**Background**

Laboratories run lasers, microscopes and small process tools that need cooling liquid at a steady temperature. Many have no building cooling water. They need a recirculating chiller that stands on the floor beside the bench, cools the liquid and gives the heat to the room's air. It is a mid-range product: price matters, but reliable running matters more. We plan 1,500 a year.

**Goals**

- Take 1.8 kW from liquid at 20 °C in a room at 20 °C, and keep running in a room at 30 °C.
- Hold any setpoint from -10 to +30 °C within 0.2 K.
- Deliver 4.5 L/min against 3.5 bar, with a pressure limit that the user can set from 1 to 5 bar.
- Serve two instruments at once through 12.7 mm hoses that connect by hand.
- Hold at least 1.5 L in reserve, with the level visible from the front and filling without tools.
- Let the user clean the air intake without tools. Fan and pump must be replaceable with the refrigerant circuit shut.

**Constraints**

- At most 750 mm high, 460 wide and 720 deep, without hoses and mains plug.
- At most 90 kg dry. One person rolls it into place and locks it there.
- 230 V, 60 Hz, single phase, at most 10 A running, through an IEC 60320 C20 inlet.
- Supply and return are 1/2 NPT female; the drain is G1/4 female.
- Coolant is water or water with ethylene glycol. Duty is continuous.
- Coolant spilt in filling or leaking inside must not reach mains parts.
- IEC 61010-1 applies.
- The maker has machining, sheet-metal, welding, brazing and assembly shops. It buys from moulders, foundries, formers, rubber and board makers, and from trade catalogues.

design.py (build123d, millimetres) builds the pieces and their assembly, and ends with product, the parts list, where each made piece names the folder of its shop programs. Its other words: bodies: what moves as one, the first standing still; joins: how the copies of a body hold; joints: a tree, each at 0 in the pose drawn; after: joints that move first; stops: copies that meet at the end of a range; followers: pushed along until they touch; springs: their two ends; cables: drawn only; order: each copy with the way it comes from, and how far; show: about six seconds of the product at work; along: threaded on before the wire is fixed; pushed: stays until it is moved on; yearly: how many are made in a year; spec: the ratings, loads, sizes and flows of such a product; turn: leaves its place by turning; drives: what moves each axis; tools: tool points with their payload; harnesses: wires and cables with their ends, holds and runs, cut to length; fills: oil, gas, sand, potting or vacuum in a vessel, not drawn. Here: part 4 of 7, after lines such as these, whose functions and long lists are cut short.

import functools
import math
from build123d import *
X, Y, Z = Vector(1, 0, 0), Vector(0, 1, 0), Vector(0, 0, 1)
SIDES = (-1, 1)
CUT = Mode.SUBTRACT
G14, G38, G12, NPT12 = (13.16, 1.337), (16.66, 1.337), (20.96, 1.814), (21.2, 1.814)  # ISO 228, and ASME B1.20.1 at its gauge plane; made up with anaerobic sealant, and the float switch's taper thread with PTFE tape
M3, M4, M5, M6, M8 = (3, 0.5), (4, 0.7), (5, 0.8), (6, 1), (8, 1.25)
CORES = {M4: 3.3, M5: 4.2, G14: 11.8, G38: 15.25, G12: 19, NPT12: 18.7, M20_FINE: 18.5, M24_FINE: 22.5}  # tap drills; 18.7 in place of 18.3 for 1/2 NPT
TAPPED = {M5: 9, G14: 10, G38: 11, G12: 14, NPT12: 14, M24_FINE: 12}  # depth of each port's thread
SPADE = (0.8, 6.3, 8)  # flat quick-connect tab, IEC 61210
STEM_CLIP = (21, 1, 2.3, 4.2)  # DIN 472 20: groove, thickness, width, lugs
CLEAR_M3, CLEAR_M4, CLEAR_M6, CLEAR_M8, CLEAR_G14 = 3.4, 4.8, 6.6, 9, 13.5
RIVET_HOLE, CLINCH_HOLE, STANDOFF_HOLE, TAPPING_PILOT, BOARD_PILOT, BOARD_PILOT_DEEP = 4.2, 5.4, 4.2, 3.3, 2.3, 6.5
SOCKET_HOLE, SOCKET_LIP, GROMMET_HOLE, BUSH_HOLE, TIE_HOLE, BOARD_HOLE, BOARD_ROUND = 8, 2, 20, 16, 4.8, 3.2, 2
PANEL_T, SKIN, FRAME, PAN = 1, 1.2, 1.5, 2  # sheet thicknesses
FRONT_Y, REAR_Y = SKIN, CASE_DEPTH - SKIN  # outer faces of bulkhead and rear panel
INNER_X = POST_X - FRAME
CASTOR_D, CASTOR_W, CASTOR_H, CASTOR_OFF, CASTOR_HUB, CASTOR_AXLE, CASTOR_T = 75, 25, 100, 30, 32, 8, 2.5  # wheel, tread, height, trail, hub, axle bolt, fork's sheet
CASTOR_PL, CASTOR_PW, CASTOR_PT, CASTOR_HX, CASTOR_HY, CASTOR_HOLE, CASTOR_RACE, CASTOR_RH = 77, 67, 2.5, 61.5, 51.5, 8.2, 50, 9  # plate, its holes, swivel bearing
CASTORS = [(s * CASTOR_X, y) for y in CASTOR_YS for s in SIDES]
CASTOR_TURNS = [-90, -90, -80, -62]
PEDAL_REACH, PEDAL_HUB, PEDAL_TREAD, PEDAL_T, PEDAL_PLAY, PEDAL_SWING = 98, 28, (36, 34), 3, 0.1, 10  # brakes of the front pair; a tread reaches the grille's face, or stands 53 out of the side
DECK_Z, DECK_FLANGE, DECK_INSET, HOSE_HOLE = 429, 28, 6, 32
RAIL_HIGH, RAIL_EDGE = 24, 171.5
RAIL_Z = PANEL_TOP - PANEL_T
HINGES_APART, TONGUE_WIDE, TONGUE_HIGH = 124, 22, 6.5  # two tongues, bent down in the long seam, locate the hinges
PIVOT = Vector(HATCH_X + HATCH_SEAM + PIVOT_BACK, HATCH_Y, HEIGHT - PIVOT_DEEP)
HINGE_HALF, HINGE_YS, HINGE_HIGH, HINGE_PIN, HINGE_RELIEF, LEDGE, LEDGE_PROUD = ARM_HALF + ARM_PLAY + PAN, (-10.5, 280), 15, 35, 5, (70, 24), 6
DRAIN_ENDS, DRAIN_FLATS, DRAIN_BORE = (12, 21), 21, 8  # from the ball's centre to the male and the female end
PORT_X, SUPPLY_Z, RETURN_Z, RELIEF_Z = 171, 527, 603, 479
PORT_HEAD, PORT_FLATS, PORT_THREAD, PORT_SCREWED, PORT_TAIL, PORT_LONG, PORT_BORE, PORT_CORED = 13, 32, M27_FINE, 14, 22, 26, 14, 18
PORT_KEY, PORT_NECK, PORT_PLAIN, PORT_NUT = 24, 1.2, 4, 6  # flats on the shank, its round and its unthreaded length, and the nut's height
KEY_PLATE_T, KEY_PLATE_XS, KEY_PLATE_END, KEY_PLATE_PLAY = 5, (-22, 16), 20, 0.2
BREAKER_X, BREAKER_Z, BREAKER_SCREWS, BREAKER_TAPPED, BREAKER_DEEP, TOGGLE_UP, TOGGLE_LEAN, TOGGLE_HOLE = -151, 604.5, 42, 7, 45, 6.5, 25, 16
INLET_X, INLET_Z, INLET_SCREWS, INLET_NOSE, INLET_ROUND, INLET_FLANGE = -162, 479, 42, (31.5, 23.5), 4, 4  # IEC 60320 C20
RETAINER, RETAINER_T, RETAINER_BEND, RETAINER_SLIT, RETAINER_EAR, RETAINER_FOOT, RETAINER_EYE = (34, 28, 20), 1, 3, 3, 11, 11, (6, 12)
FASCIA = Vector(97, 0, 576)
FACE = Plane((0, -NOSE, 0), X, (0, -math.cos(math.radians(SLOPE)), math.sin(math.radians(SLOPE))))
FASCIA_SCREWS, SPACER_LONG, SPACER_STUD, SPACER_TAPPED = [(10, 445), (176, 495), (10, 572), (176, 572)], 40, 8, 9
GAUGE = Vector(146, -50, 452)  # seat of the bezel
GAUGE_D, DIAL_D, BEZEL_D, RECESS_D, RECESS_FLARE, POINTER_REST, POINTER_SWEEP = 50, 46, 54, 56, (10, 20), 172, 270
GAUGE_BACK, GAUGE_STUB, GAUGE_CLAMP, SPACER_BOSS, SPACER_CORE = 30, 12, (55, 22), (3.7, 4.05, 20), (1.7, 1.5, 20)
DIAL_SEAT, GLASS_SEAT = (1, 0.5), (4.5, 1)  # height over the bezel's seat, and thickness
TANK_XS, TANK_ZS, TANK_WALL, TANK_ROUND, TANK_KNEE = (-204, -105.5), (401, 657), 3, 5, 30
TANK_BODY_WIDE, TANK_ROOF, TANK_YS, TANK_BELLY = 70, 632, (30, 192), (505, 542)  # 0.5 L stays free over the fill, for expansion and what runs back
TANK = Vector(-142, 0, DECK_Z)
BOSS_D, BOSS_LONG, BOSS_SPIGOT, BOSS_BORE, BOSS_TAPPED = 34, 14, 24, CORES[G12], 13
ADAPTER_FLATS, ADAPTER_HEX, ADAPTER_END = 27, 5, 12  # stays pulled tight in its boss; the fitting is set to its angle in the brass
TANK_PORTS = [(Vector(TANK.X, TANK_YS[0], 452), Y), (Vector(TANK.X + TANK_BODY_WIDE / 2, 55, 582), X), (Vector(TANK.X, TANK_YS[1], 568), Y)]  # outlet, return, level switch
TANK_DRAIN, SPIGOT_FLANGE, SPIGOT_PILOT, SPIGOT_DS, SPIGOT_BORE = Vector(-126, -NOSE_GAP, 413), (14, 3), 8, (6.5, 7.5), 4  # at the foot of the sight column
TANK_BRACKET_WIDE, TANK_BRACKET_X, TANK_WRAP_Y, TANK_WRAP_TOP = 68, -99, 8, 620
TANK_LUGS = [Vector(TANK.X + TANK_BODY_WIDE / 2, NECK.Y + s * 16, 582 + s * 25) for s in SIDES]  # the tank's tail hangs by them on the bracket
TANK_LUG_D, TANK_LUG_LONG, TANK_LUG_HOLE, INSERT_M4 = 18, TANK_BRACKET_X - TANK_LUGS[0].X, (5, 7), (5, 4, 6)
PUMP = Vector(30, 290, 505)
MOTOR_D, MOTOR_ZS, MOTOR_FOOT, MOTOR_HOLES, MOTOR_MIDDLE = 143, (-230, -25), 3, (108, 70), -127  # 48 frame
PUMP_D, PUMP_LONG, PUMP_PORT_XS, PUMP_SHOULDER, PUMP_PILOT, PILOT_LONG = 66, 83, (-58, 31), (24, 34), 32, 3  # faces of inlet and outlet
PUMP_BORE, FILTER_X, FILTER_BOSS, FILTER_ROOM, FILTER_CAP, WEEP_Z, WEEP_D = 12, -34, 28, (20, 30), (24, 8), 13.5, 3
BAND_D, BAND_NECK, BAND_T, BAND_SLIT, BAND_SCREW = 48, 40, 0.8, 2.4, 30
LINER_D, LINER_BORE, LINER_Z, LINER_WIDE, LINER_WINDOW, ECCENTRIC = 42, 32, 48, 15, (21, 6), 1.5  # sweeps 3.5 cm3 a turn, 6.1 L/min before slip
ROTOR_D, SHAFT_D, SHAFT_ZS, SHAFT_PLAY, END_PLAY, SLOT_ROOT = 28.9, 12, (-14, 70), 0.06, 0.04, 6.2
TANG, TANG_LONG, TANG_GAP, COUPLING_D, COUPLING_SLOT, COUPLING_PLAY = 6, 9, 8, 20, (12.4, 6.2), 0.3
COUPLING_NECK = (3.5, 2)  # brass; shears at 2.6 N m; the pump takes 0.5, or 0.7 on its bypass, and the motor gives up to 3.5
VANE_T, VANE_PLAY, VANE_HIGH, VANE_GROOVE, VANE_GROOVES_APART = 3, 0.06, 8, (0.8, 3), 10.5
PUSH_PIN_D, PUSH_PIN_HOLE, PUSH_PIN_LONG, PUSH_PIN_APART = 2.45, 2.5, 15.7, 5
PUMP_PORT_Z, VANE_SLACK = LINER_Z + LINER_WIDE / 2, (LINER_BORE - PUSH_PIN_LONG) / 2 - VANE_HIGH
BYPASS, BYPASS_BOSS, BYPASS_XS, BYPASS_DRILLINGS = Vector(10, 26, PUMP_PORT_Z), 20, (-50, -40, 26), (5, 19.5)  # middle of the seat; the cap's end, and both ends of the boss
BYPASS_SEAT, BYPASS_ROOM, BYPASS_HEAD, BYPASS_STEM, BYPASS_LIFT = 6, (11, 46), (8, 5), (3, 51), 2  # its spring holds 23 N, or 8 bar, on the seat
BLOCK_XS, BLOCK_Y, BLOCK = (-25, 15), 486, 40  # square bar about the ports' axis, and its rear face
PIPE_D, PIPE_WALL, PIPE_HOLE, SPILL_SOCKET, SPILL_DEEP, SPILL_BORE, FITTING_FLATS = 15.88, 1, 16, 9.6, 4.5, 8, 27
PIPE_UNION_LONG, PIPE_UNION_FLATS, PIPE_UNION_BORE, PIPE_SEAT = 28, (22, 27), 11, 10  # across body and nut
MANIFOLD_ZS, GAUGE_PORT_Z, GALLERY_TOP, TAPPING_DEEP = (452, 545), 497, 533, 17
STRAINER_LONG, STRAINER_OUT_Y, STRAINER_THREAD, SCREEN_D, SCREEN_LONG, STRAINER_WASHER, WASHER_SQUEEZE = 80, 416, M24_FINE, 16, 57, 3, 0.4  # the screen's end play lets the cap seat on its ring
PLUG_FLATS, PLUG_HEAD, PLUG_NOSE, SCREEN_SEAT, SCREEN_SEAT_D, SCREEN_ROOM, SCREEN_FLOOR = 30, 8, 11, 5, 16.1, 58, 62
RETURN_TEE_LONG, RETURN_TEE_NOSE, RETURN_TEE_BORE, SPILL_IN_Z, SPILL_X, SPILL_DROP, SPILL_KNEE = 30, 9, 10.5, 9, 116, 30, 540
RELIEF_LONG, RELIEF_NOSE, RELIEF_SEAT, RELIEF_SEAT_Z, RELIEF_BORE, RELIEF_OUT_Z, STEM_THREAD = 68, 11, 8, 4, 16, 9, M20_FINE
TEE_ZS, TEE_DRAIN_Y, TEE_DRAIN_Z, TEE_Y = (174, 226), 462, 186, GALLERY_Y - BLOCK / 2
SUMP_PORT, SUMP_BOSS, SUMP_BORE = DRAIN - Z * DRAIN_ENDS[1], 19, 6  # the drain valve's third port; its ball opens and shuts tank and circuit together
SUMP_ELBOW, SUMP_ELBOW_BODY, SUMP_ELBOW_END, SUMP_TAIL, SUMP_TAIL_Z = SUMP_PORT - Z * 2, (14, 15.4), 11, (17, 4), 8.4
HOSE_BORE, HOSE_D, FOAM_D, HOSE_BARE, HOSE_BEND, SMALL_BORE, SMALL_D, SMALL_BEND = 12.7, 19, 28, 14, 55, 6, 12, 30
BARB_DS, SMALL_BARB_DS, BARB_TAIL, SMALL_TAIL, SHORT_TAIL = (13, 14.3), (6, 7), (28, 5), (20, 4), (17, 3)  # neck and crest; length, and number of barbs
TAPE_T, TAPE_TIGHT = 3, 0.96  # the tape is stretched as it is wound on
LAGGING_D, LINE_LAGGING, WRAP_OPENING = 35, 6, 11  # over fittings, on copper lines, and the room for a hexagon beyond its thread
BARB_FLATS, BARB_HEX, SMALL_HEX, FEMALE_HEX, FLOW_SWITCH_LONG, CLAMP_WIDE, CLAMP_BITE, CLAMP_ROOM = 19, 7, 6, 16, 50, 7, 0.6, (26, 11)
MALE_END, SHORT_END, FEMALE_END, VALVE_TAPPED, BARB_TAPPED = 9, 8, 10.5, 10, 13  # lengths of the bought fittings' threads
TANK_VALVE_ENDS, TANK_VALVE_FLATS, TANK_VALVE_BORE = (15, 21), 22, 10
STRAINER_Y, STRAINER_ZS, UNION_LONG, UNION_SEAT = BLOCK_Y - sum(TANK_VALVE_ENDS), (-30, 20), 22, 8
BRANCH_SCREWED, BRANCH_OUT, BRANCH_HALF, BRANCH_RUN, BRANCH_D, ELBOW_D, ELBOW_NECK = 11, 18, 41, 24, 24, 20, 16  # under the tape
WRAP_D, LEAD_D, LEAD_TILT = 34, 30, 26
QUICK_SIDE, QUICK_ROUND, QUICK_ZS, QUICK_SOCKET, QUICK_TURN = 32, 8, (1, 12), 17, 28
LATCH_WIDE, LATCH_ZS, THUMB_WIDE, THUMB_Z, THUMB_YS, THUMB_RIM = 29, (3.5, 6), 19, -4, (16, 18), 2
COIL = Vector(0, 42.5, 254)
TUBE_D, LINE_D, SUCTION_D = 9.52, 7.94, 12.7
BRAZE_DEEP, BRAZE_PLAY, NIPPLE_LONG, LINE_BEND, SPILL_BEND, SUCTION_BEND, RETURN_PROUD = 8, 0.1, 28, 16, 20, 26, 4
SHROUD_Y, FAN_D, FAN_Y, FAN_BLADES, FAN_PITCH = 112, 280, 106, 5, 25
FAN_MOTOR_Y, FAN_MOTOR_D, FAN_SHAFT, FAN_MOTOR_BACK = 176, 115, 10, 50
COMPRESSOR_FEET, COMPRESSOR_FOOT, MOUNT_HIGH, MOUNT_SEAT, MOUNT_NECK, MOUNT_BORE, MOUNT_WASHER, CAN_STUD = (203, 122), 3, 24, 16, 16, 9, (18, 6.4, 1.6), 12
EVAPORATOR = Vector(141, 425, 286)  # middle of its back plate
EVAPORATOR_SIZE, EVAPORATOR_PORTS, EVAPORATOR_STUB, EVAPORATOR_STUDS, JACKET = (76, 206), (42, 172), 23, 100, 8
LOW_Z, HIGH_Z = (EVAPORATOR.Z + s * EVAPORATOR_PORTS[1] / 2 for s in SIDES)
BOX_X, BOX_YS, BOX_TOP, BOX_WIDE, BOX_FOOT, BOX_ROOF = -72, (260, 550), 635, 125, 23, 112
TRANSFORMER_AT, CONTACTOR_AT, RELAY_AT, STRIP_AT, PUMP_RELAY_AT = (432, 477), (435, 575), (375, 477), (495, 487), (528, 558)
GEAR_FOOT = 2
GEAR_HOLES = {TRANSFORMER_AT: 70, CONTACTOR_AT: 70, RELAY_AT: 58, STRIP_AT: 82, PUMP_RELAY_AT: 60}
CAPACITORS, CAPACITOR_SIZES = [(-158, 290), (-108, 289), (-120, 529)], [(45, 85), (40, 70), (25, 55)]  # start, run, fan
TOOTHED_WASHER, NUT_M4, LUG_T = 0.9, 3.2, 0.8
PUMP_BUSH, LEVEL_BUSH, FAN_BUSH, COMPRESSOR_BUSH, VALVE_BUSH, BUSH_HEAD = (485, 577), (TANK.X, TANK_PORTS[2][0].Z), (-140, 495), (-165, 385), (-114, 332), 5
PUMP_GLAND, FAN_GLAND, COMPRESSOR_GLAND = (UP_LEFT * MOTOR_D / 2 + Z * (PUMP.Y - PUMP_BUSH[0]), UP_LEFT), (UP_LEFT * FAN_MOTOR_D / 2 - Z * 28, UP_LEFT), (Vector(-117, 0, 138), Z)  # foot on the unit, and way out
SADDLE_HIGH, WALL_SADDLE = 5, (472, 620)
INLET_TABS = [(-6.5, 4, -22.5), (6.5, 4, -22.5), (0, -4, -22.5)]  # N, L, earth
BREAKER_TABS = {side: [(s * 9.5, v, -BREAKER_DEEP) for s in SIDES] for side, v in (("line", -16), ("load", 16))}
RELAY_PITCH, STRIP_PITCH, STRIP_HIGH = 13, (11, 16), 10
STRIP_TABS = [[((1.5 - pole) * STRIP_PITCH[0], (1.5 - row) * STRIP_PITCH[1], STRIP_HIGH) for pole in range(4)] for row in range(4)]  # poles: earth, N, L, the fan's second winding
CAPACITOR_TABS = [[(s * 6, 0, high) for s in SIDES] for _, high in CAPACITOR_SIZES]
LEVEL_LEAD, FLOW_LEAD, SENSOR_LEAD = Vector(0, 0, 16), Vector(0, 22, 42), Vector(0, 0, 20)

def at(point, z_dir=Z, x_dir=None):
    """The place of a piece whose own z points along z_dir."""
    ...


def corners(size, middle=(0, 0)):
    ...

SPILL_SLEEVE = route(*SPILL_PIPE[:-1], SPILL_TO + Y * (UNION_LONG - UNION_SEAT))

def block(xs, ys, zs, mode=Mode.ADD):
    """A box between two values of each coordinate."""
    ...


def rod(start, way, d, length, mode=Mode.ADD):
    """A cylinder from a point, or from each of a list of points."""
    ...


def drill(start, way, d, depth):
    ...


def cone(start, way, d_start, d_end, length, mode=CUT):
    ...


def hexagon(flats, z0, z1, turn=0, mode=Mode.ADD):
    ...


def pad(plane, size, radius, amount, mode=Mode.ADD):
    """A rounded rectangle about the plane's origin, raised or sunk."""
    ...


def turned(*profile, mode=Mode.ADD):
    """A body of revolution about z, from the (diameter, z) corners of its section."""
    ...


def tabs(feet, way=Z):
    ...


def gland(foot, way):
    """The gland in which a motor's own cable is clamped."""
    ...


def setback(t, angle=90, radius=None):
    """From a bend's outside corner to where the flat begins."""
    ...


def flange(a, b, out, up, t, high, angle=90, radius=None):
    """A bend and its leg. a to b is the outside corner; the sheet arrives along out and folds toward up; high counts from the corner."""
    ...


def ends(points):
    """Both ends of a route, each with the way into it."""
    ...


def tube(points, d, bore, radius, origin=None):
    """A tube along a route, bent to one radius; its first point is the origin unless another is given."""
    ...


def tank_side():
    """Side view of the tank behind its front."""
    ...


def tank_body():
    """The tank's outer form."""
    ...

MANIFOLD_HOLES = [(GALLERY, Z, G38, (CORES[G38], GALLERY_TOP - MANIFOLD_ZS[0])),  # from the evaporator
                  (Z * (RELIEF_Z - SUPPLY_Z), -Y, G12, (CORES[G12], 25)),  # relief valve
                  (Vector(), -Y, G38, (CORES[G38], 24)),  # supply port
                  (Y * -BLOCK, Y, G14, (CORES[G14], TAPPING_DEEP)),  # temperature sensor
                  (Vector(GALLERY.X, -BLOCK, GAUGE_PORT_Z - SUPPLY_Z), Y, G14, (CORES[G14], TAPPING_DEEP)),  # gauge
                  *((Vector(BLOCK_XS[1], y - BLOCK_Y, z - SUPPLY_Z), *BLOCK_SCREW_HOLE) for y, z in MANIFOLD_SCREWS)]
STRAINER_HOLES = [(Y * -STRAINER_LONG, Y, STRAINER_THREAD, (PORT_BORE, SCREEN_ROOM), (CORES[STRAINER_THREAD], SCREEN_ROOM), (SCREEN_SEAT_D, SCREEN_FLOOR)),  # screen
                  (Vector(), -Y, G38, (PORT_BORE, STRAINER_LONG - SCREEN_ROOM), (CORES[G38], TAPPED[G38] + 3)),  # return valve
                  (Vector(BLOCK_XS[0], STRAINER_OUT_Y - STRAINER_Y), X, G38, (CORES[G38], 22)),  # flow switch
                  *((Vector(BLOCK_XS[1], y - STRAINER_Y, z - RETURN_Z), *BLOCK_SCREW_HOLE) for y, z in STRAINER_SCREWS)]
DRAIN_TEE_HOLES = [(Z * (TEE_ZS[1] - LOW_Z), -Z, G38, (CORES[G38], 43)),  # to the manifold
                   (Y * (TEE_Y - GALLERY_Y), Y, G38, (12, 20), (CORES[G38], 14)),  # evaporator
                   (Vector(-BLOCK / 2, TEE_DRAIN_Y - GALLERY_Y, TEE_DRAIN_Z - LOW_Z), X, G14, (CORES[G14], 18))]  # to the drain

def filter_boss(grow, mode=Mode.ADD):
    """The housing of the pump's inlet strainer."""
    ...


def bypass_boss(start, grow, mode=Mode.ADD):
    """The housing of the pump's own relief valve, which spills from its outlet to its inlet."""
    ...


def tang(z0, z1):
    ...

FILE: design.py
def make_bypass_poppet():
    (head, high), (stem, long) = BYPASS_HEAD, BYPASS_STEM
    with BuildPart() as poppet:
        turned((0, -1), (BYPASS_SEAT - 2, -1), (head, (head - BYPASS_SEAT) / 2), (head, high), (stem, high), (stem, long), (0, long))
    return poppet.part


def make_bypass_spring():
    return ring(BYPASS_HEAD[0], BYPASS_HEAD[0] - 2, BYPASS_ROOM[1] - BYPASS_HEAD[1])


def make_coupling():
    """Takes the tangs of motor and pump; its neck shears if the pump seizes."""
    (neck, long), floor = COUPLING_NECK, TANG_GAP / 2 - COUPLING_PLAY
    with BuildPart() as coupling:
        Cylinder(neck / 2, long)
        for s in SIDES:
            rod(Z * s * long / 2, Z * s, COUPLING_D, floor + TANG_LONG - long / 2)
            pad(Plane.XY.offset(s * floor), COUPLING_SLOT, 0.8, s * TANG_LONG, CUT)
        fillet([edge for edge in coupling.edges().filter_by(GeomType.CIRCLE) if abs(edge.radius - neck / 2) < 0.01], 0.4 * long)
    return coupling.part

def make_pump_wrap():
    outlet, (neck, shoulder) = PUMP_PORT_XS[1], PUMP_SHOULDER
    with BuildPart() as wrap:
        rod(Z * (neck - LINE_LAGGING), Z, PUMP_D + 2 * JACKET, PUMP_LONG + JACKET - neck + LINE_LAGGING)
        filter_boss(JACKET)
        bypass_boss(BYPASS_XS[0], LINE_LAGGING)
        turned((0, 0), (BAND_NECK, 0), (BAND_NECK, neck), (PUMP_D, shoulder), (PUMP_D, PUMP_LONG), (0, PUMP_LONG), mode=CUT)
        filter_boss(0, CUT)
        bypass_boss(BYPASS_XS[0], 0, CUT)
        drill((FILTER_X, 0, PUMP_LONG), Z, FILTER_BOSS + JACKET, JACKET)
        drill((outlet - 3, 0, PUMP_PORT_Z), X, FOAM_D, 2 * JACKET)
    return wrap.part


def make_pump_motor():
    foot, (rear, front) = DECK_Z - PUMP.Z, MOTOR_ZS
    with BuildPart() as motor:
        turned((0, rear - 4), (46, rear - 4), (50, rear), (MOTOR_D - 20, rear), (MOTOR_D, rear + 10), (MOTOR_D, front - 10), (MOTOR_D - 20, front), (BAND_NECK, front),
               (BAND_NECK, -4), (BAND_D, -2.5), (BAND_D, 0), (PUMP_PILOT + 0.1, 0), (PUMP_PILOT + 0.1, -34), (SHAFT_D + SHAFT_PLAY, -34), (SHAFT_D + SHAFT_PLAY, -200), (0, -200))
        with Locations((0, 0, rear)), PolarLocations(44, 8):  # air openings
            Box(24, 14, 8, mode=CUT)
        block((-70, 70), (foot, foot + MOTOR_FOOT), (MOTOR_MIDDLE - 50, MOTOR_MIDDLE + 50))
        block((-36, 36), (foot, foot + 18), (MOTOR_MIDDLE - 50, MOTOR_MIDDLE + 50))
        drill([(u, foot, v) for u, v in corners(MOTOR_HOLES, (0, MOTOR_MIDDLE))], Y, CLEAR_M6, MOTOR_FOOT)
        rod((74, 44, -120), Z, 44, 75)  # capacitor cover
        gland(*PUMP_GLAND)
    return motor.part


def make_motor_shaft():
    end = SHAFT_ZS[0] - TANG_GAP
    with BuildPart() as shaft:
        rod(Z * end, -Z, SHAFT_D, 199.9 + end)
        tang(end - TANG_LONG, end)
    return shaft.part


def make_band_clamp():
    mouth, root = BAND_NECK + 1.6, BAND_D + 0.8
    with BuildPart() as clamp:
        turned((mouth, -3.7), (root, -2.35), (root, 2.35), (mouth, 3.7), (mouth, 3.7 + BAND_T), (root + 2 * BAND_T, 2.9), (root + 2 * BAND_T, -2.9), (mouth, -3.7 - BAND_T))
        block((-BAND_SLIT / 2 - BAND_T, BAND_SLIT / 2 + BAND_T), (root / 2, BAND_SCREW + 5), (-4.5, 4.5))
        block((-BAND_SLIT / 2, BAND_SLIT / 2), (0, BAND_D), (-6, 6), CUT)
        drill((-5, BAND_SCREW, 0), X, 4.3, 10)
    return clamp.part


# ---- Bought: coolant fittings and hoses
def barbs(z, ds, long, count, way=1):
    """Section of a hose tail from its shoulder: a plain neck, then the barbs."""
    neck, pitch = 0.2 * long, 0.8 * long / count
    return (ds[0], z), *[(d, z + way * (neck + k * pitch)) for k in range(count) for d in ds], (ds[0] - 0.2, z + way * long), (0, z + way * long)


def hose_fitting(size, flats, high, ds, tail, bore):
    with BuildPart() as barb:
        hexagon(flats, 0, high)
        turned((0, -SHORT_END), (size[0], -SHORT_END), (size[0], high), *barbs(high, ds, *tail))
        Hole(bore / 2)
    return barb.part


def make_barb():  # G3/8
    return hose_fitting(G38, BARB_FLATS, BARB_HEX, BARB_DS, BARB_TAIL, 10)


def make_small_barb():  # G1/4
    return hose_fitting(G14, 17, SMALL_HEX, SMALL_BARB_DS, SMALL_TAIL, 4)


def make_female_barb():  # G1/4
    with BuildPart() as barb:
        hexagon(17, 0, FEMALE_HEX)
        turned((0, FEMALE_HEX), *barbs(FEMALE_HEX, SMALL_BARB_DS, *SMALL_TAIL))
        drill((0, 0, 0), Z, G14[0], BARB_TAPPED)
        Hole(2)
    return barb.part


def make_sump_elbow():  # R1/4
    side, high = SUMP_ELBOW_BODY
    with BuildPart() as tail:
        turned((0, side / 2), *barbs(side / 2, SMALL_BARB_DS, *SUMP_TAIL))
    with BuildPart() as elbow:
        block((-side / 2, side / 2), (-side / 2, side / 2), (0, high))
        rod((0, 0, 0), -Z, G14[0], SUMP_ELBOW_END)
        add(at(Z * SUMP_TAIL_Z, X) * tail.part)
        drill(Z * -SUMP_ELBOW_END, Z, SUMP_BORE, SUMP_ELBOW_END + SUMP_TAIL_Z + SUMP_BORE / 2)
        drill(Z * SUMP_TAIL_Z, X, SPIGOT_BORE, side / 2 + SUMP_TAIL[0])
    return elbow.part


def make_tank_adapter():  # G1/2 to G3/8
    with BuildPart() as adapter:
        hexagon(ADAPTER_FLATS, 0, ADAPTER_HEX)
        rod((0, 0, 0), -Z, G12[0], ADAPTER_END)
        drill(Z * ADAPTER_HEX, -Z, G38[0], TAPPED[G38])
        Hole(CORES[G38] / 2)
    return adapter.part


def make_port_union():  # G3/8; body, olive and nut as one
    with BuildPart() as union:
        rod((0, 0, 0), -Z, G38[0], MALE_END)
        rod((0, 0, 0), Z, G12[0], PIPE_UNION_LONG)
        for flats, zs in zip(PIPE_UNION_FLATS, ((0, BARB_HEX), (PIPE_SEAT + 2, PIPE_UNION_LONG))):
            hexagon(flats, *zs)
        drill(Z * PIPE_SEAT, Z, PIPE_D, PIPE_UNION_LONG)
        Hole(PIPE_UNION_BORE / 2)
    return union.part


def make_spill_union():  # G1/4; body, olive and nut as one
    with BuildPart() as union:
        rod(Z * -SHORT_END, Z, G14[0], SHORT_END + UNION_LONG)
        for zs in ((0, SMALL_HEX), (UNION_SEAT + 2, UNION_LONG)):
            hexagon(17, *zs)
        drill(Z * UNION_SEAT, Z, TUBE_D, UNION_LONG)
        Hole(SPILL_BORE / 2)
    return union.part


def ball_valve(thread, flats, half, bore):
    """Along z: the male end below, the female above; the stem stands along y."""
    with BuildPart() as body:
        hexagon(flats, -half[0], half[1])
        rod((0, 0, -half[0]), -Z, thread, MALE_END)
        rod((0, 0, 0), Y, 13, flats / 2 + 3)
        drill((0, 0, half[1]), -Z, thread, VALVE_TAPPED)
        drill((0, 0, half[1]), -Z, bore, 60)
        Sphere(bore * 0.75, mode=CUT)
        drill((0, 0, 0), Y, 5.1, flats)
    return body.part


def valve_lever(flats, bore):
    """Ball, stem and lever, open."""
    low = flats / 2 + 3.2
    with BuildPart() as lever:
        Sphere(bore * 0.75 - 0.05)
        rod((0, 0, 0), Y, 5, low)
        drill((0, 0, -bore), Z, bore, 2 * bore)
        rod((0, low, 0), Y, 15, 15)
        with BuildSketch(Plane.ZY):
            Polygon((0, low), (20, low), (20, low + 20), (0, low + 15), align=None)
        extrude(amount=3, both=True)
    return lever.part


def make_tank_valve():
    return ball_valve(G38[0], TANK_VALVE_FLATS, TANK_VALVE_ENDS, TANK_VALVE_BORE)


def make_drain_valve():  # G1/4 female
    body, mouth = ball_valve(G14[0], DRAIN_FLATS, DRAIN_ENDS, DRAIN_BORE), Y * -DRAIN_ENDS[1]
    with BuildPart() as valve:
        add(body)
        rod(mouth, Y, SUMP_BOSS, DRAIN_ENDS[1] - DRAIN_BORE + 1)
        drill(mouth, Y, G14[0], VALVE_TAPPED)
        drill(mouth, Y, SUMP_BORE, DRAIN_ENDS[1])
    return valve.part


def make_drain_lever():  # its ball is bored as a tee
    plain = valve_lever(DRAIN_FLATS, DRAIN_BORE)
    with BuildPart() as lever:
        add(plain)
        drill((0, 0, 0), -Y, SUMP_BORE, DRAIN_BORE)
    return lever.part


def make_flow_switch():
    with BuildPart() as unit:
        hexagon(24, 0, FLOW_SWITCH_LONG)
        rod((0, 0, 0), -Z, G38[0], MALE_END)
        block((-7, 7), (12, FLOW_LEAD.Y + 5), (8, FLOW_LEAD.Z))  # reed contact
        drill((0, 0, FLOW_SWITCH_LONG), -Z, G38[0], FEMALE_END)
        drill(Z * -MALE_END, Z, 11, 60)
    return unit.part


def make_level_switch():
    with BuildPart() as unit:
        hexagon(22, 0, 8)
        turned((0, -70), (14, -70), (14, -36), (8, -36), (8, -MALE_END), (G38[0], -MALE_END), (G38[0], 0), (8, 0), (8, LEVEL_LEAD.Z), (0, LEVEL_LEAD.Z))
    return unit.part


def make_temperature_sensor():
    with BuildPart() as unit:
        hexagon(17, 0, 8)
        turned((0, -26), (3, -26), (3, -SHORT_END), (G14[0], -SHORT_END), (G14[0], 0), (8, 0), (8, SENSOR_LEAD.Z), (0, SENSOR_LEAD.Z))
    return unit.part


def make_strainer_screen():
    with BuildPart() as screen:
        turned((SCREEN_D - 1, 0), (SCREEN_D, 0), (SCREEN_D, SCREEN_LONG), (SCREEN_D - 1, SCREEN_LONG))
        with Locations((0, 0, SCREEN_LONG / 2)), PolarLocations(SCREEN_D / 2, 20):
            Box(3, 1.4, SCREEN_LONG - 14, mode=CUT)
    return screen.part


def insulated_hose(points, d=FOAM_D, radius=HOSE_BEND, bared=(2 * FOAM_D, HOSE_BARE)):  # hose and sleeve as one piece
    """Nitrile hose in a foam sleeve that is cut back at the clamps."""
    with BuildPart() as hose:
        tube(points, d, HOSE_BORE, radius)
        for end, way in ends(points):
            with BuildSketch(Plane(end - points[0], z_dir=way)):
                Circle(bared[0] / 2)
                Circle(HOSE_D / 2, mode=CUT)
            extrude(amount=bared[1], mode=CUT)
    return hose.part


def outside_hose(points, radius=HOSE_BEND):
    """Its taped sleeve is drawn back over the clamps."""
    return insulated_hose(points, LEAD_D, radius, CLAMP_ROOM)


def plain_hose(points, d, bore, radius):
    with BuildPart() as hose:
        tube(points, d, bore, radius)
    return hose.part


def ear_clamp(d):
    with BuildPart() as clamp:
        rod((0, 0, 0), Z, d + 1.4, CLAMP_WIDE)
        block((-3, 3), (0, d / 2 + 3), (0, CLAMP_WIDE))
        drill((0, 0, 0), Z, d, CLAMP_WIDE)
        block((-2.3, 2.3), (d / 2 + 0.7, d / 2 + 2.3), (0, CLAMP_WIDE), CUT)
    return clamp.part


def make_branch_tee():  # 1/2 NPT male
    with BuildPart() as tee:
        rod(Z * -BRANCH_SCREWED, Z, NPT12[0], BRANCH_OUT + BRANCH_SCREWED)
        rod((-BRANCH_RUN, 0, BRANCH_OUT), X, BRANCH_D, 2 * BRANCH_RUN)
        for s in SIDES:
            drill((s * BRANCH_RUN, 0, BRANCH_OUT), X * -s, G38[0], FEMALE_END)
        drill((-BRANCH_RUN, 0, BRANCH_OUT), X, 14, 2 * BRANCH_RUN)
        drill(Z * -BRANCH_SCREWED, Z, 12, BRANCH_OUT + BRANCH_SCREWED)
    return tee.part


def make_elbow_barb():
    reach = BRANCH_HALF - BRANCH_RUN
    with BuildPart() as elbow:
        rod(X * -ELBOW_D / 2, X, ELBOW_D, reach + ELBOW_D / 2)
        rod((reach, 0, 0), X, G38[0], MALE_END)
        turned((0, 0), (ELBOW_NECK, 0), (ELBOW_NECK, WRAP_D / 2), *barbs(WRAP_D / 2, BARB_DS, *SHORT_TAIL))
        drill((-6, 0, 0), X, 11, 40)
        drill((0, 0, 0), Z, 9.5, 40)
    return elbow.part


def branch_wrap(way):
    """Foam tape wound round a tee whose hoses leave along way."""
    half = BRANCH_HALF + WRAP_D / 2
    with BuildPart() as wrap:
        rod(X * -half, X, WRAP_D, 2 * half)
        fillet(wrap.edges().filter_by(GeomType.CIRCLE), 14)
        drops = [X * s * BRANCH_HALF for s in SIDES]
        rod(drops, way, LEAD_D, WRAP_D / 2 - 0.1)
        drill(drops, way, TAPE_TIGHT * ELBOW_NECK, WRAP_D)
        drill(X * -(BRANCH_HALF + ELBOW_D / 2), X, TAPE_TIGHT * ELBOW_D, 2 * BRANCH_HALF + ELBOW_D)
        drill(X * -BRANCH_RUN, X, TAPE_TIGHT * BRANCH_D, 2 * BRANCH_RUN)
        drill((0, 0, 0), -Y, NPT12[0], WRAP_D)
    return wrap.part


def block_wrap(xs, ys, zs, holes):
    """Foam tape round a cold brass block, open at its ports."""
    with BuildPart() as wrap:
        block(*[(low - TAPE_T, high + TAPE_T) for low, high in (xs, ys, zs)])
        fillet(wrap.edges(), TAPE_T)
        block(xs, ys, zs, CUT)
        for mouth, way, size, *_ in holes:
            drill(mouth, -way, round(size[0]) + WRAP_OPENING, TAPE_T)
    return wrap.part


def make_manifold_wrap():
    return block_wrap(BLOCK_XS, (-BLOCK, 0), [z - SUPPLY_Z for z in MANIFOLD_ZS], MANIFOLD_HOLES)


def make_drain_tee_wrap():
    return block_wrap(*[(-BLOCK / 2, BLOCK / 2)] * 2, [z - LOW_Z for z in TEE_ZS], DRAIN_TEE_HOLES)


def make_strainer_wrap():
    whole = block_wrap(BLOCK_XS, (-STRAINER_LONG, 0), STRAINER_ZS, STRAINER_HOLES)
    with BuildPart() as wrap:
        add(whole)
        block((INNER_X - PAN - PORT_X, BLOCK), (-2 * STRAINER_LONG, BLOCK), (RAIL_Z - RAIL_HIGH - RETURN_Z, BLOCK), CUT)  # thinner at the top rail
    return wrap.part


def make_tank_wrap():  # round the tank behind the bulkhead
    tank = tank_body()
    with BuildPart() as wrap:
        with BuildSketch(Plane.YZ):
            tank_side()
            offset(amount=JACKET)
        extrude(amount=TANK_BODY_WIDE / 2 + JACKET, both=True)
        block((-TANK_BODY_WIDE, TANK_BODY_WIDE), (TANK_WRAP_Y, TANK_YS[1] + 2 * JACKET), (TANK_ROUND, TANK_WRAP_TOP - DECK_Z), Mode.INTERSECT)
        add(tank, mode=CUT)
        for place, way in TANK_PORTS:
            drill(place - TANK, way, TAPE_TIGHT * BOSS_D, JACKET)
        drill([lug - TANK for lug in TANK_LUGS], X, TANK_LUG_D, JACKET)
    return wrap.part


def lagging(z0, z1):
    """Foam tape wound on to one diameter; the fittings under it are cut out next."""
    rod(Z * z0, Z, LAGGING_D, z1 - z0)


def make_port_wrap():  # over union, pipe and the port's tail
    tail, end = (REAR_Y - back - BLOCK_Y for back in (PORT_LONG, PORT_SCREWED))
    with BuildPart() as wrap:
        lagging(TAPE_T, end)
        for flats, zs in zip(PIPE_UNION_FLATS, ((0, PIPE_SEAT + 2), (PIPE_SEAT + 2, PIPE_UNION_LONG))):
            hexagon(flats, *zs, mode=CUT)
        drill((0, 0, 0), Z, PIPE_D, tail)
        drill(Z * tail, Z, PORT_TAIL, end - tail)
    return wrap.part


def make_valve_wrap():  # leaves the lever free
    low, high = TAPE_T - TANK_VALVE_ENDS[0], TANK_VALVE_ENDS[1]
    with BuildPart() as wrap:
        lagging(low, high)
        hexagon(TANK_VALVE_FLATS, low, high, mode=CUT)
        block((-LAGGING_D, LAGGING_D), (TANK_VALVE_FLATS / 2 + 2.5, LAGGING_D), (low, high), CUT)
        drill((0, 0, 0), Y, 13, LAGGING_D)
    return wrap.part


def make_adapter_wrap():
    with BuildPart() as wrap:
        lagging(0, ADAPTER_HEX + TAPE_T)
        hexagon(ADAPTER_FLATS, 0, ADAPTER_HEX, mode=CUT)
        drill(Z * ADAPTER_HEX, Z, FOAM_D, TAPE_T)
    return wrap.part


def make_barb_wrap():  # over hexagon and clamp, as far as the hose's sleeve
    band, clamp = HOSE_D - CLAMP_BITE, BARB_HEX + CLAMP_WIDE / 2
    with BuildPart() as wrap:
        rod((0, 0, 0), Z, FOAM_D, BARB_HEX + HOSE_BARE)
        hexagon(BARB_FLATS, 0, BARB_HEX, mode=CUT)
        drill(Z * BARB_HEX, Z, HOSE_D, HOSE_BARE)
        drill(Z * clamp, Z, band + 1.4, CLAMP_WIDE)
        block((-3, 3), (0, band / 2 + 3), (clamp, clamp + CLAMP_WIDE), CUT)
    return wrap.part


def make_cap_wrap():  # stays on the strainer's cap
    seat = STRAINER_WASHER - WASHER_SQUEEZE
    with BuildPart() as wrap:
        rod(Z * TAPE_T, Z, LAGGING_D + 2 * TAPE_T, seat + PLUG_HEAD)
        hexagon(PLUG_FLATS, seat, seat + PLUG_HEAD, mode=CUT)
    return wrap.part


def make_key_plate_wrap():  # over the plate and both ports' nuts
    (left, right), half, top = KEY_PLATE_XS, (RETURN_Z - SUPPLY_Z) / 2, KEY_PLATE_T + PORT_NUT
    end, ports = half + KEY_PLATE_END, [Y * s * half for s in SIDES]
    with BuildPart() as wrap:
        block((left - TAPE_T, right), (-end - TAPE_T, end + TAPE_T), (0, top + TAPE_T))
        block((left, right), (-end, end), (0, KEY_PLATE_T), CUT)
        with BuildSketch(*[Plane(port) for port in ports]):
            RegularPolygon(PORT_FLATS / 2, 6, major_radius=False, rotation=30)
        extrude(amount=top, mode=CUT)
        drill([port + Z * top for port in ports], Z, LAGGING_D, TAPE_T)
    return wrap.part


def make_relief_wrap():
    with BuildPart() as wrap:
        lagging(TAPE_T, RELIEF_LONG - 2)
        hexagon(FITTING_FLATS, 0, RELIEF_LONG, mode=CUT)
        drill(Z * RELIEF_OUT_Z, -Y, TAPE_TIGHT * TUBE_D, LAGGING_D)
    return wrap.part


def make_flow_switch_wrap():  # over flow switch, return tee and spill union
    end, branch, union = FLOW_SWITCH_LONG + RETURN_TEE_LONG, Z * (FLOW_SWITCH_LONG + SPILL_IN_Z), FITTING_FLATS / 2 + UNION_LONG
    with BuildPart() as wrap:
        lagging(TAPE_T, end)
        rod(branch, -X, FOAM_D, union)
        hexagon(24, 0, FLOW_SWITCH_LONG, mode=CUT)
        hexagon(FITTING_FLATS, FLOW_SWITCH_LONG, end, 30, CUT)
        block((-7, 7), (0, LAGGING_D), (8, FLOW_LEAD.Z), CUT)
        drill(branch, -X, 20, union)
    return wrap.part


def make_spill_wrap():
    with BuildPart() as wrap:
        tube(SPILL_SLEEVE, TUBE_D + 2 * LINE_LAGGING, TUBE_D, SPILL_BEND, RELIEF)
        block((BLOCK_XS[0] - TAPE_T, BLOCK), (-BLOCK, TAPE_T), (MANIFOLD_ZS[0] - RELIEF_Z - TAPE_T, 0), CUT)  # it meets the wraps of manifold and relief valve
        drill((0, 0, 0), Y, LAGGING_D, RELIEF_LONG)
    return wrap.part


def thumb_arch(wide, ys, foot):
    with BuildSketch(Plane.XZ.offset(-ys[1])) as arch:
        with Locations((0, THUMB_Z)):
            Circle(wide / 2)
            Rectangle(wide, foot - THUMB_Z, align=(Align.CENTER, Align.MIN))
    extrude(arch.sketch, ys[1] - ys[0])


def make_coupling_latch():
    with BuildPart() as latch:
        with BuildSketch(Plane.XY.offset(LATCH_ZS[0])):
            RectangleRounded(QUICK_SIDE, QUICK_SIDE, QUICK_ROUND)
            with Locations((0, QUICK_ROUND - THUMB_RIM)):
                Rectangle(LATCH_WIDE, QUICK_SIDE, mode=Mode.INTERSECT)
            Circle(QUICK_SOCKET / 2, mode=CUT)
        extrude(amount=LATCH_ZS[1] - LATCH_ZS[0])
        thumb_arch(THUMB_WIDE, THUMB_YS, LATCH_ZS[1])
    return latch.part


def make_quick_coupling():
    latch, (low, top) = make_coupling_latch(), QUICK_ZS
    with BuildPart() as body:
        turned(*barbs(0, BARB_DS, *SHORT_TAIL, -1)[::-1], (24, 0), (24, low), (0, low))
        pad(Plane.XY.offset(low), (QUICK_SIDE, QUICK_SIDE), QUICK_ROUND, top - low)
        thumb_arch(THUMB_WIDE + 2 * THUMB_RIM, (LEAD_D / 2 + 0.2, THUMB_YS[1] - 0.5), top)  # shroud round the thumb pad
        add(latch, mode=CUT)
        drill(Z * top, -Z, 9.5, top + SHORT_TAIL[0])
        drill(Z * top, -Z, QUICK_SOCKET, top - low - 1)
    return body.part


def make_gauge_case():
    with BuildPart() as case:
        turned((0, -22), (GAUGE_D - 4, -22), (GAUGE_D, -20), (GAUGE_D, 0), (BEZEL_D, 0), (BEZEL_D, 3), (BEZEL_D - 3, 6), (DIAL_D - 1, 6), (DIAL_D - 1, 1), (0, 1))
        for z, thick in (DIAL_SEAT, GLASS_SEAT):
            drill(Z * z, Z, DIAL_D, thick)
        block((-7, 7), (-7, 7), (-GAUGE_BACK, -22))
        rod((0, 0, -GAUGE_BACK), -Z, G14[0], GAUGE_STUB)
        drill((0, 0, -GAUGE_BACK - GAUGE_STUB), Z, 3, 16)
        drill((0, 0, 1), -Z, 1.56, 8)
    return case.part


def make_gauge_dial():
    with BuildPart() as dial:
        with BuildSketch(Plane.XY.offset(DIAL_SEAT[0])):
            Circle(DIAL_D / 2)
            Circle(1, mode=CUT)
            for count, size in ((51, (2, 0.4)), (11, (4, 0.8))):
                with PolarLocations(21.5 - size[0] / 2, count, POINTER_REST - 180, POINTER_SWEEP, endpoint=True):
                    Rectangle(*size, mode=CUT)
        extrude(amount=DIAL_SEAT[1])
    return dial.part


def make_gauge_window():
    with BuildPart() as window:
        rod(Z * GLASS_SEAT[0], Z, DIAL_D, GLASS_SEAT[1])
    return window.part


def make_gauge_pointer():
    with BuildPart() as pointer:
        with BuildSketch(Plane.XY.offset(2.5)):
            Circle(2.8)
            Polygon((-1.8, -7), (1.8, -7), (0.4, 19), (-0.4, 19), rotation=POINTER_REST, align=None)
        extrude(amount=0.5)
        rod((0, 0, 2.5), -Z, 1.5, 9.4)
    return pointer.part


# ---- Bought: electrical
def make_breaker():
    with BuildPart() as body:
        block((-19, 19), (-25.5, 25.5), (-BREAKER_DEEP, 0))
        rod((0, TOGGLE_UP, 0), Z, 15.5, 7)
        with BuildSketch(Plane((0, TOGGLE_UP, 0), Y, X)):  # the toggle's slot, whose ends stop it
            Circle(4.05)
            for s in SIDES:
                Rectangle(5, 12, rotation=s * TOGGLE_LEAN, align=(Align.CENTER, Align.MIN))
        extrude(amount=3.1, both=True, mode=CUT)
        drill([(0, s * BREAKER_SCREWS / 2, 0) for s in SIDES], -Z, M3[0], BREAKER_TAPPED)
        tabs(sum(BREAKER_TABS.values(), []), -Z)
    return body.part


def make_breaker_toggle():
    with BuildPart() as toggle:
        rod((-3, 0, 0), X, 8, 6)
        pad(Plane.XY, (6, 5), 1.5, 22)
    return toggle.part


def make_mains_inlet():
    with BuildPart() as inlet:
        pad(Plane.XY, (INLET_SCREWS + 8, 30), 6, -INLET_FLANGE)
        pad(Plane.XY.offset(FRAME + 2), INLET_NOSE, INLET_ROUND, -26)
        pad(Plane.XY.offset(FRAME + 2), (29, 21), 3, -19, CUT)
        for u, v, back in INLET_TABS:
            block((u - 2.5, u + 2.5), (v - 1, v + 1), (back, 0))
        tabs(INLET_TABS, -Z)
        drill([(s * INLET_SCREWS / 2, 0, 0) for s in SIDES], -Z, M3[0], INLET_FLANGE)
    return inlet.part


def switchgear(place, wide, body, top, terminals):
    """A unit on a screwed foot: its body, and a lower block of terminals or windings."""
    apart = GEAR_HOLES[place]
    with BuildPart() as unit:
        pad(Plane.XY, (wide, apart + 12), 3, GEAR_FOOT)
        for across, along, high in (body, top):
            pad(Plane.XY, (across, along), 2, high)
        tabs(sum(terminals.values(), []))
        drill([(0, s * apart / 2, 0) for s in SIDES], Z, CLEAR_M4, GEAR_FOOT)
    return unit.part


def make_terminal_strip():
    apart, (wide, long) = GEAR_HOLES[STRIP_AT], (4 * pitch for pitch in STRIP_PITCH)
    with BuildPart() as strip:
        pad(Plane.XY, (24, apart + 12), 3, GEAR_FOOT)
        block((-wide / 2, wide / 2), (-long / 2, long / 2), (0, STRIP_HIGH))
        with GridLocations(STRIP_PITCH[0], 0, 5, 1):  # barriers between the poles
            Box(1.5, long, STRIP_HIGH + SPADE[2], align=(Align.CENTER, Align.CENTER, Align.MIN))
        tabs(sum(STRIP_TABS, []))
        drill([(0, s * apart / 2, 0) for s in SIDES], Z, CLEAR_M4, GEAR_FOOT)
    return strip.part


def capacitor(kind):
    d, high = CAPACITOR_SIZES[kind]
    with BuildPart() as can:
        turned((0, -CAN_STUD), (M8[0], -CAN_STUD), (M8[0], 0), (d, 0), (d, high - 1), (d - 2, high), (0, high))
        tabs(CAPACITOR_TABS[kind])
    return can.part


def grommet(bore, hole, lip, sheet=FRAME):
    with BuildPart() as rubber:
        turned((bore, -SOCKET_LIP), (lip, -SOCKET_LIP), (lip, 0), (hole, 0), (hole, sheet), (hole + 1.6, sheet), (hole - 0.4, sheet + SOCKET_LIP), (bore, sheet + SOCKET_LIP))
    return rubber.part


def cable_bush(cable, sheet):
    """Closes round a cable, and squeezes it as it snaps into its hole."""
    with BuildPart() as bush:
        turned((cable, BUSH_HEAD), (BUSH_HOLE + 1, BUSH_HEAD), (BUSH_HOLE + 3, 0), (BUSH_HOLE, 0), (BUSH_HOLE, -sheet), (BUSH_HOLE + 1.2, -sheet), (BUSH_HOLE - 2, -sheet - 4), (cable, -sheet - 4))
    return bush.part


def arrow_foot():
    """The slit barb that is pushed into a hole of base or deck."""
    turned((0, 0), (TIE_HOLE, 0), (TIE_HOLE, -PAN), (TIE_HOLE + 1.2, -PAN), (3, -PAN - 4), (0, -PAN - 4))
    block((-0.7, 0.7), (-4, 4), (-PAN - 4, 0), CUT)


def make_tie_saddle():
    with BuildPart() as saddle:
        pad(Plane.XY, (14, 8), 1.5, SADDLE_HIGH)
        block((-2.5, 2.5), (-4, 4), (1.5, SADDLE_HIGH - 1.5), CUT)
        arrow_foot()
    return saddle.part


def pipe_clip(d, high):
    """Stands in a hole, and takes a pipe that runs along y from the side."""
    with BuildPart() as clip:
        pad(Plane.XY, (12, 10), 1.5, 1.5)
        with BuildSketch(Plane.XZ):
            Rectangle(4, high, align=(Align.CENTER, Align.MIN))
            with Locations((0, high)):
                Circle(d / 2 + 1.4)
                Circle(d / 2, mode=CUT)
                Rectangle(d, 0.85 * d, align=(Align.MIN, Align.CENTER), mode=CUT)
        extrude(amount=4, both=True)
        arrow_foot()
    return clip.part


# ---- Bought: castors
AXLE = Vector(-CASTOR_OFF, 0, CASTOR_D / 2 - CASTOR_H)

def make_castor_plate():
    with BuildPart() as plate:
        with Locations((0, 0, -CASTOR_PT / 2)):
            Box(CASTOR_PL, CASTOR_PW, CASTOR_PT)
        fillet(plate.edges().filter_by(Axis.Z), 2.5 * CASTOR_PT)
        with GridLocations(CASTOR_HX, CASTOR_HY, 2, 2):
            Hole(CASTOR_HOLE / 2)
        with Locations((0, 0, -CASTOR_PT)):  # upper ball race
            Cone(0.36 * CASTOR_RACE, 0.46 * CASTOR_RACE, 0.45 * CASTOR_RH, rotation=(180, 0, 0), align=(Align.CENTER, Align.CENTER, Align.MIN))
        floor = CASTOR_PT + CASTOR_RH + CASTOR_T
        with Locations((0, 0, -floor / 2 - 0.2)):  # king pin, riveted under the fork
            Cylinder(CASTOR_AXLE / 2 + 1, floor + 0.4 - CASTOR_PT)
        with Locations((0, 0, -floor - 0.2)):
            Cone(0.8 * CASTOR_AXLE + 1, 0.6 * CASTOR_AXLE, 0.3 * CASTOR_AXLE, rotation=(180, 0, 0), align=(Align.CENTER, Align.CENTER, Align.MIN))
        Cylinder(0.8 * CASTOR_AXLE, CASTOR_PT, mode=Mode.SUBTRACT)  # the pin's head lies sunk in the plate
    return plate.part


def castor_fork(pedal=0):
    """pedal is the room for a brake under the axle's nut."""
    top, axle = -CASTOR_PT - CASTOR_RH, CASTOR_D / 2 - CASTOR_H
    with BuildPart() as fork:
        with BuildSketch(Plane.YZ):  # bent sheet: a crown and two legs
            with Locations((0, top - CASTOR_H)):
                RectangleRounded(CASTOR_HUB + 2 * CASTOR_T, 2 * CASTOR_H, 2.5 * CASTOR_T)
                RectangleRounded(CASTOR_HUB, 2 * CASTOR_H - 2 * CASTOR_T, 1.5 * CASTOR_T, mode=Mode.SUBTRACT)
        extrude(amount=2 * CASTOR_D, both=True)
        with BuildSketch(Plane.XZ):  # outline from the side
            with Locations((-CASTOR_OFF, axle)):
                Circle(1.3 * CASTOR_AXLE)
            with Locations((0, top - CASTOR_RH / 2)):
                Rectangle(CASTOR_RACE, CASTOR_RH)
            make_hull()
        extrude(amount=CASTOR_D, both=True, mode=Mode.INTERSECT)
        with Locations((0, 0, top)):  # lower ball race
            Cone(CASTOR_RACE / 2, 0.46 * CASTOR_RACE, 0.5 * CASTOR_RH, align=(Align.CENTER, Align.CENTER, Align.MIN))
        with Locations((0, 0, top)):
            Cylinder(CASTOR_AXLE / 2 + 1.1, 3 * CASTOR_RH, mode=Mode.SUBTRACT)
        with Locations(Location((-CASTOR_OFF, -pedal / 2, axle), (90, 0, 0))):
            Cylinder(CASTOR_AXLE / 2, CASTOR_HUB + 2 * CASTOR_T + 1.6 * CASTOR_AXLE + pedal)
        for side in (-1, 1):  # bolt head and nut
            with BuildSketch(Plane((-CASTOR_OFF, side * (CASTOR_HUB / 2 + CASTOR_T) - pedal * (side < 0), axle), (1, 0, 0), (0, side, 0))):
                RegularPolygon(0.8 * CASTOR_AXLE, 6, major_radius=False)
            extrude(amount=0.65 * CASTOR_AXLE)
    return fork.part


def make_brake_pedal():
    (long, wide), back, seat = PEDAL_TREAD, setback(PEDAL_T), AXLE - Y * (CASTOR_HUB / 2 + CASTOR_T + PEDAL_PLAY)
    with BuildPart() as pedal:
        with BuildSketch(Plane(seat, X, -Y)):
            Circle(PEDAL_HUB / 2)
            Polygon((0, 0), (long - PEDAL_REACH, 0), (long - PEDAL_REACH, -back), (-PEDAL_REACH, -back), (-PEDAL_REACH, -back - PEDAL_T), (0, -PEDAL_HUB / 2), align=None)
            Circle(CASTOR_AXLE / 2 + PEDAL_PLAY, mode=CUT)
        extrude(amount=PEDAL_T)
        flange(*[seat + Vector(x - PEDAL_REACH, -PEDAL_T) for x in (0, long)], Z, Y, PEDAL_T, wide)
    return pedal.part


def make_castor_wheel():
    with BuildPart() as wheel:
        with Locations(Location((-CASTOR_OFF, 0, CASTOR_D / 2 - CASTOR_H), (90, 0, 0))):
            Cylinder(CASTOR_D / 2, CASTOR_W)
        fillet(wheel.edges().filter_by(GeomType.CIRCLE), 0.16 * CASTOR_W)
        for side in (-1, 1):
            with Locations(Location((-CASTOR_OFF, side * CASTOR_W / 2, CASTOR_D / 2 - CASTOR_H), (90, 0, 0))):
                Cylinder(0.38 * CASTOR_D, 0.06 * CASTOR_W, mode=Mode.SUBTRACT)  # the rim lies in from the tread
                Cylinder(0.33 * CASTOR_D, 0.6 * CASTOR_W, mode=Mode.SUBTRACT)
        with Locations(Location((-CASTOR_OFF, 0, CASTOR_D / 2 - CASTOR_H), (90, 0, 0))):
            Cylinder(0.9 * CASTOR_AXLE + 2, CASTOR_HUB - 0.4)
            Cylinder(CASTOR_AXLE / 2 + 0.1, 2 * CASTOR_HUB, mode=Mode.SUBTRACT)
    return wheel.part


# ---- Bought: fasteners and seals
def ring(d, bore, high):
    with BuildPart() as part:
        turned((bore, 0), (d, 0), (d, high), (bore, high))
    return part.part


def make_stem_circlip():
    """A ring that thins toward its two lugs."""
    groove, thick, wide, lug = STEM_CLIP
    eye = (groove - lug) / 2
    with BuildPart() as part:
        with BuildSketch():
            Circle(groove / 2)
            with Locations((0, -0.2 * wide)):
                Circle(groove / 2 - 0.8 * wide, mode=CUT)
            Rectangle(2 * lug, groove, align=(Align.CENTER, Align.MAX), mode=CUT)
            with Locations(*[(s * lug, -math.sqrt(eye ** 2 - lug ** 2)) for s in SIDES]):
                Circle(0.48 * lug)
                Circle(0.23 * lug, mode=CUT)
        extrude(amount=thick)
    return part.part


def pin(d, long):
    with BuildPart() as part:
        turned((0, 0), (d, 0), (d, long - 0.1 * d), (0.8 * d, long), (0, long))
    return part.part


def o_ring(bore, cord):
    with BuildPart() as part:
        Torus((bore + cord) / 2, cord / 2)
    return part.part


def nut(d, flats, high):
    with BuildPart() as part:
        hexagon(flats, 0, high)
        drill((0, 0, 0), Z, d, high)
    return part.part


def lock_nut(d, flats, high, crown_high):
    with BuildPart() as part:
        hexagon(flats, 0, high)
        cone(Z * high, Z, 0.94 * flats, 0.8 * flats, crown_high, Mode.ADD)
        Hole(d / 2)
    return part.part


def make_toothed_washer():
    with BuildPart() as washer:
        with BuildSketch():
            Circle(4)
            Circle(2.15, mode=CUT)
            with PolarLocations(4, 8):
                Rectangle(2, 1.2, mode=CUT)
        extrude(amount=TOOTHED_WASHER)
    return washer.part


def pan_screw(d, long, head, high, pointed=False):
    tip = (0.2 * d, 0.8 * d) if pointed else (0.78 * d, 0.12 * d)
    with BuildPart() as screw:
        turned((0, -long), (tip[0], -long), (d, tip[1] - long), (d, 0), (head, 0), (head, 0.45 * high), (0.86 * head, 0.8 * high), (0.6 * head, high), (0, high))
        with Locations((0, 0, high)), PolarLocations(0, 2, angular_range=180):
            Box(0.52 * head, 0.12 * head, high, mode=CUT)
    return screw.part


def set_screw(d, long, key):
    with BuildPart() as screw:
        rod((0, 0, 0), -Z, d, long)
        hexagon(key, -2.2, 0, mode=CUT)
    return screw.part


def hexagon_bolt(d, long, flats, high):
    with BuildPart() as bolt:
        hexagon(flats, 0, high)
        rod((0, 0, 0), -Z, d, long)
    return bolt.part


def make_clinch_nut():
    with BuildPart() as part:
        turned((4, -0.9), (CLINCH_HOLE, -0.9), (CLINCH_HOLE, 0), (7.9, 0), (7.9, 2), (4, 2))
    return part.part


def make_insert():
    d, bore, long = INSERT_M4
    with BuildPart() as part:
        turned((bore, -long), (d, -long), (d, 0), (bore, 0))
    return part.part


def make_blind_rivet():
    grip = FRAME + PAN
    with BuildPart() as rivet:
        turned((0, 0.5), (2.4, 0.5), (2.4, 1.7), (5.4, 1.4), (8.4, 0.6), (8.4, 0), (4, 0), (4, -grip), (5.8, -grip - 0.3), (5.8, -grip - 2), (4.3, -grip - 4), (0, -grip - 4))
    return rivet.part


def make_fascia_spacer():
    with BuildPart() as spacer:
        hexagon(7, 0, SPACER_LONG)
        rod((0, 0, 0), -Z, 4, SPACER_STUD)
        drill((0, 0, SPACER_LONG), -Z, M4[0], SPACER_TAPPED)
    return spacer.part


def make_hinge_rivet():  # its tail is spun over
    with BuildPart() as rivet:
        turned((0, 1.8), (3.4, 1.3), (5.2, 0), (3, 0), (3, -HINGE_PIN), (5.2, -HINGE_PIN), (3.4, -HINGE_PIN - 1.3), (0, -HINGE_PIN - 1.8))
    return rivet.part


# ---- Places
PUMP_AT, FACE_AT, GAUGE_AT, PACK_AT = at(PUMP, -Y), Pos(FASCIA) * FACE.location, at(GAUGE, -Y), at(EVAPORATOR, -Y)
FAN_AT, FAN_MOTOR_AT = at((0, FAN_Y, COIL.Z), -Y), at((0, FAN_MOTOR_Y, COIL.Z), -Y)
RELIEF, STRAINER_MOUTH = Vector(PORT_X, BLOCK_Y, RELIEF_Z), Vector(PORT_X, STRAINER_Y - STRAINER_LONG, RETURN_Z)
INSIDE_Y = REAR_Y - FRAME
TOGGLE = Vector(BREAKER_X, INSIDE_Y, BREAKER_Z + TOGGLE_UP)
RETAINER_SCREW = Vector(INLET_X, REAR_Y + RETAINER_EYE[1], INLET_Z + RETAINER[1] / 2 + RETAINER_EYE[0])
FORKS = [Pos(x, y, CASTOR_H) * Rot(0, 0, turn) for (x, y), turn in zip(CASTORS, CASTOR_TURNS)]
HINGES = [at(PIVOT + Y * s * HINGES_APART / 2, Z, -Y) for s in SIDES]
VANE_ANGLES = (0, 90, 180, 270)
UNIONS_AT = [at((PORT_X, BLOCK_Y, z), Y, Z) for z in (SUPPLY_Z, RETURN_Z)]
KEY_PLATE_AT = at((PORT_X, INSIDE_Y, (SUPPLY_Z + RETURN_Z) / 2), -Y)


def on_wall(place, proud=0):
    return at((BOX_X - FRAME - proud, *place), -X, -Y)


def vane_reach(angle):
    """From the rotor's axis to the centre of a vane's rounded edge. Opposite vanes sit on the ends of one push pin and slide as one."""
    return ECCENTRIC * math.sin(math.radians(angle)) + PUSH_PIN_LONG / 2 + VANE_HIGH - (VANE_T - VANE_PLAY) / 2


def spanning(a, b, x, way):
    """The place of a U tube that joins two places of the condenser's pattern."""
    a, b = (COIL + Vector(x, *p) for p in (a, b))
    return at((a + b) / 2, way, b - a)
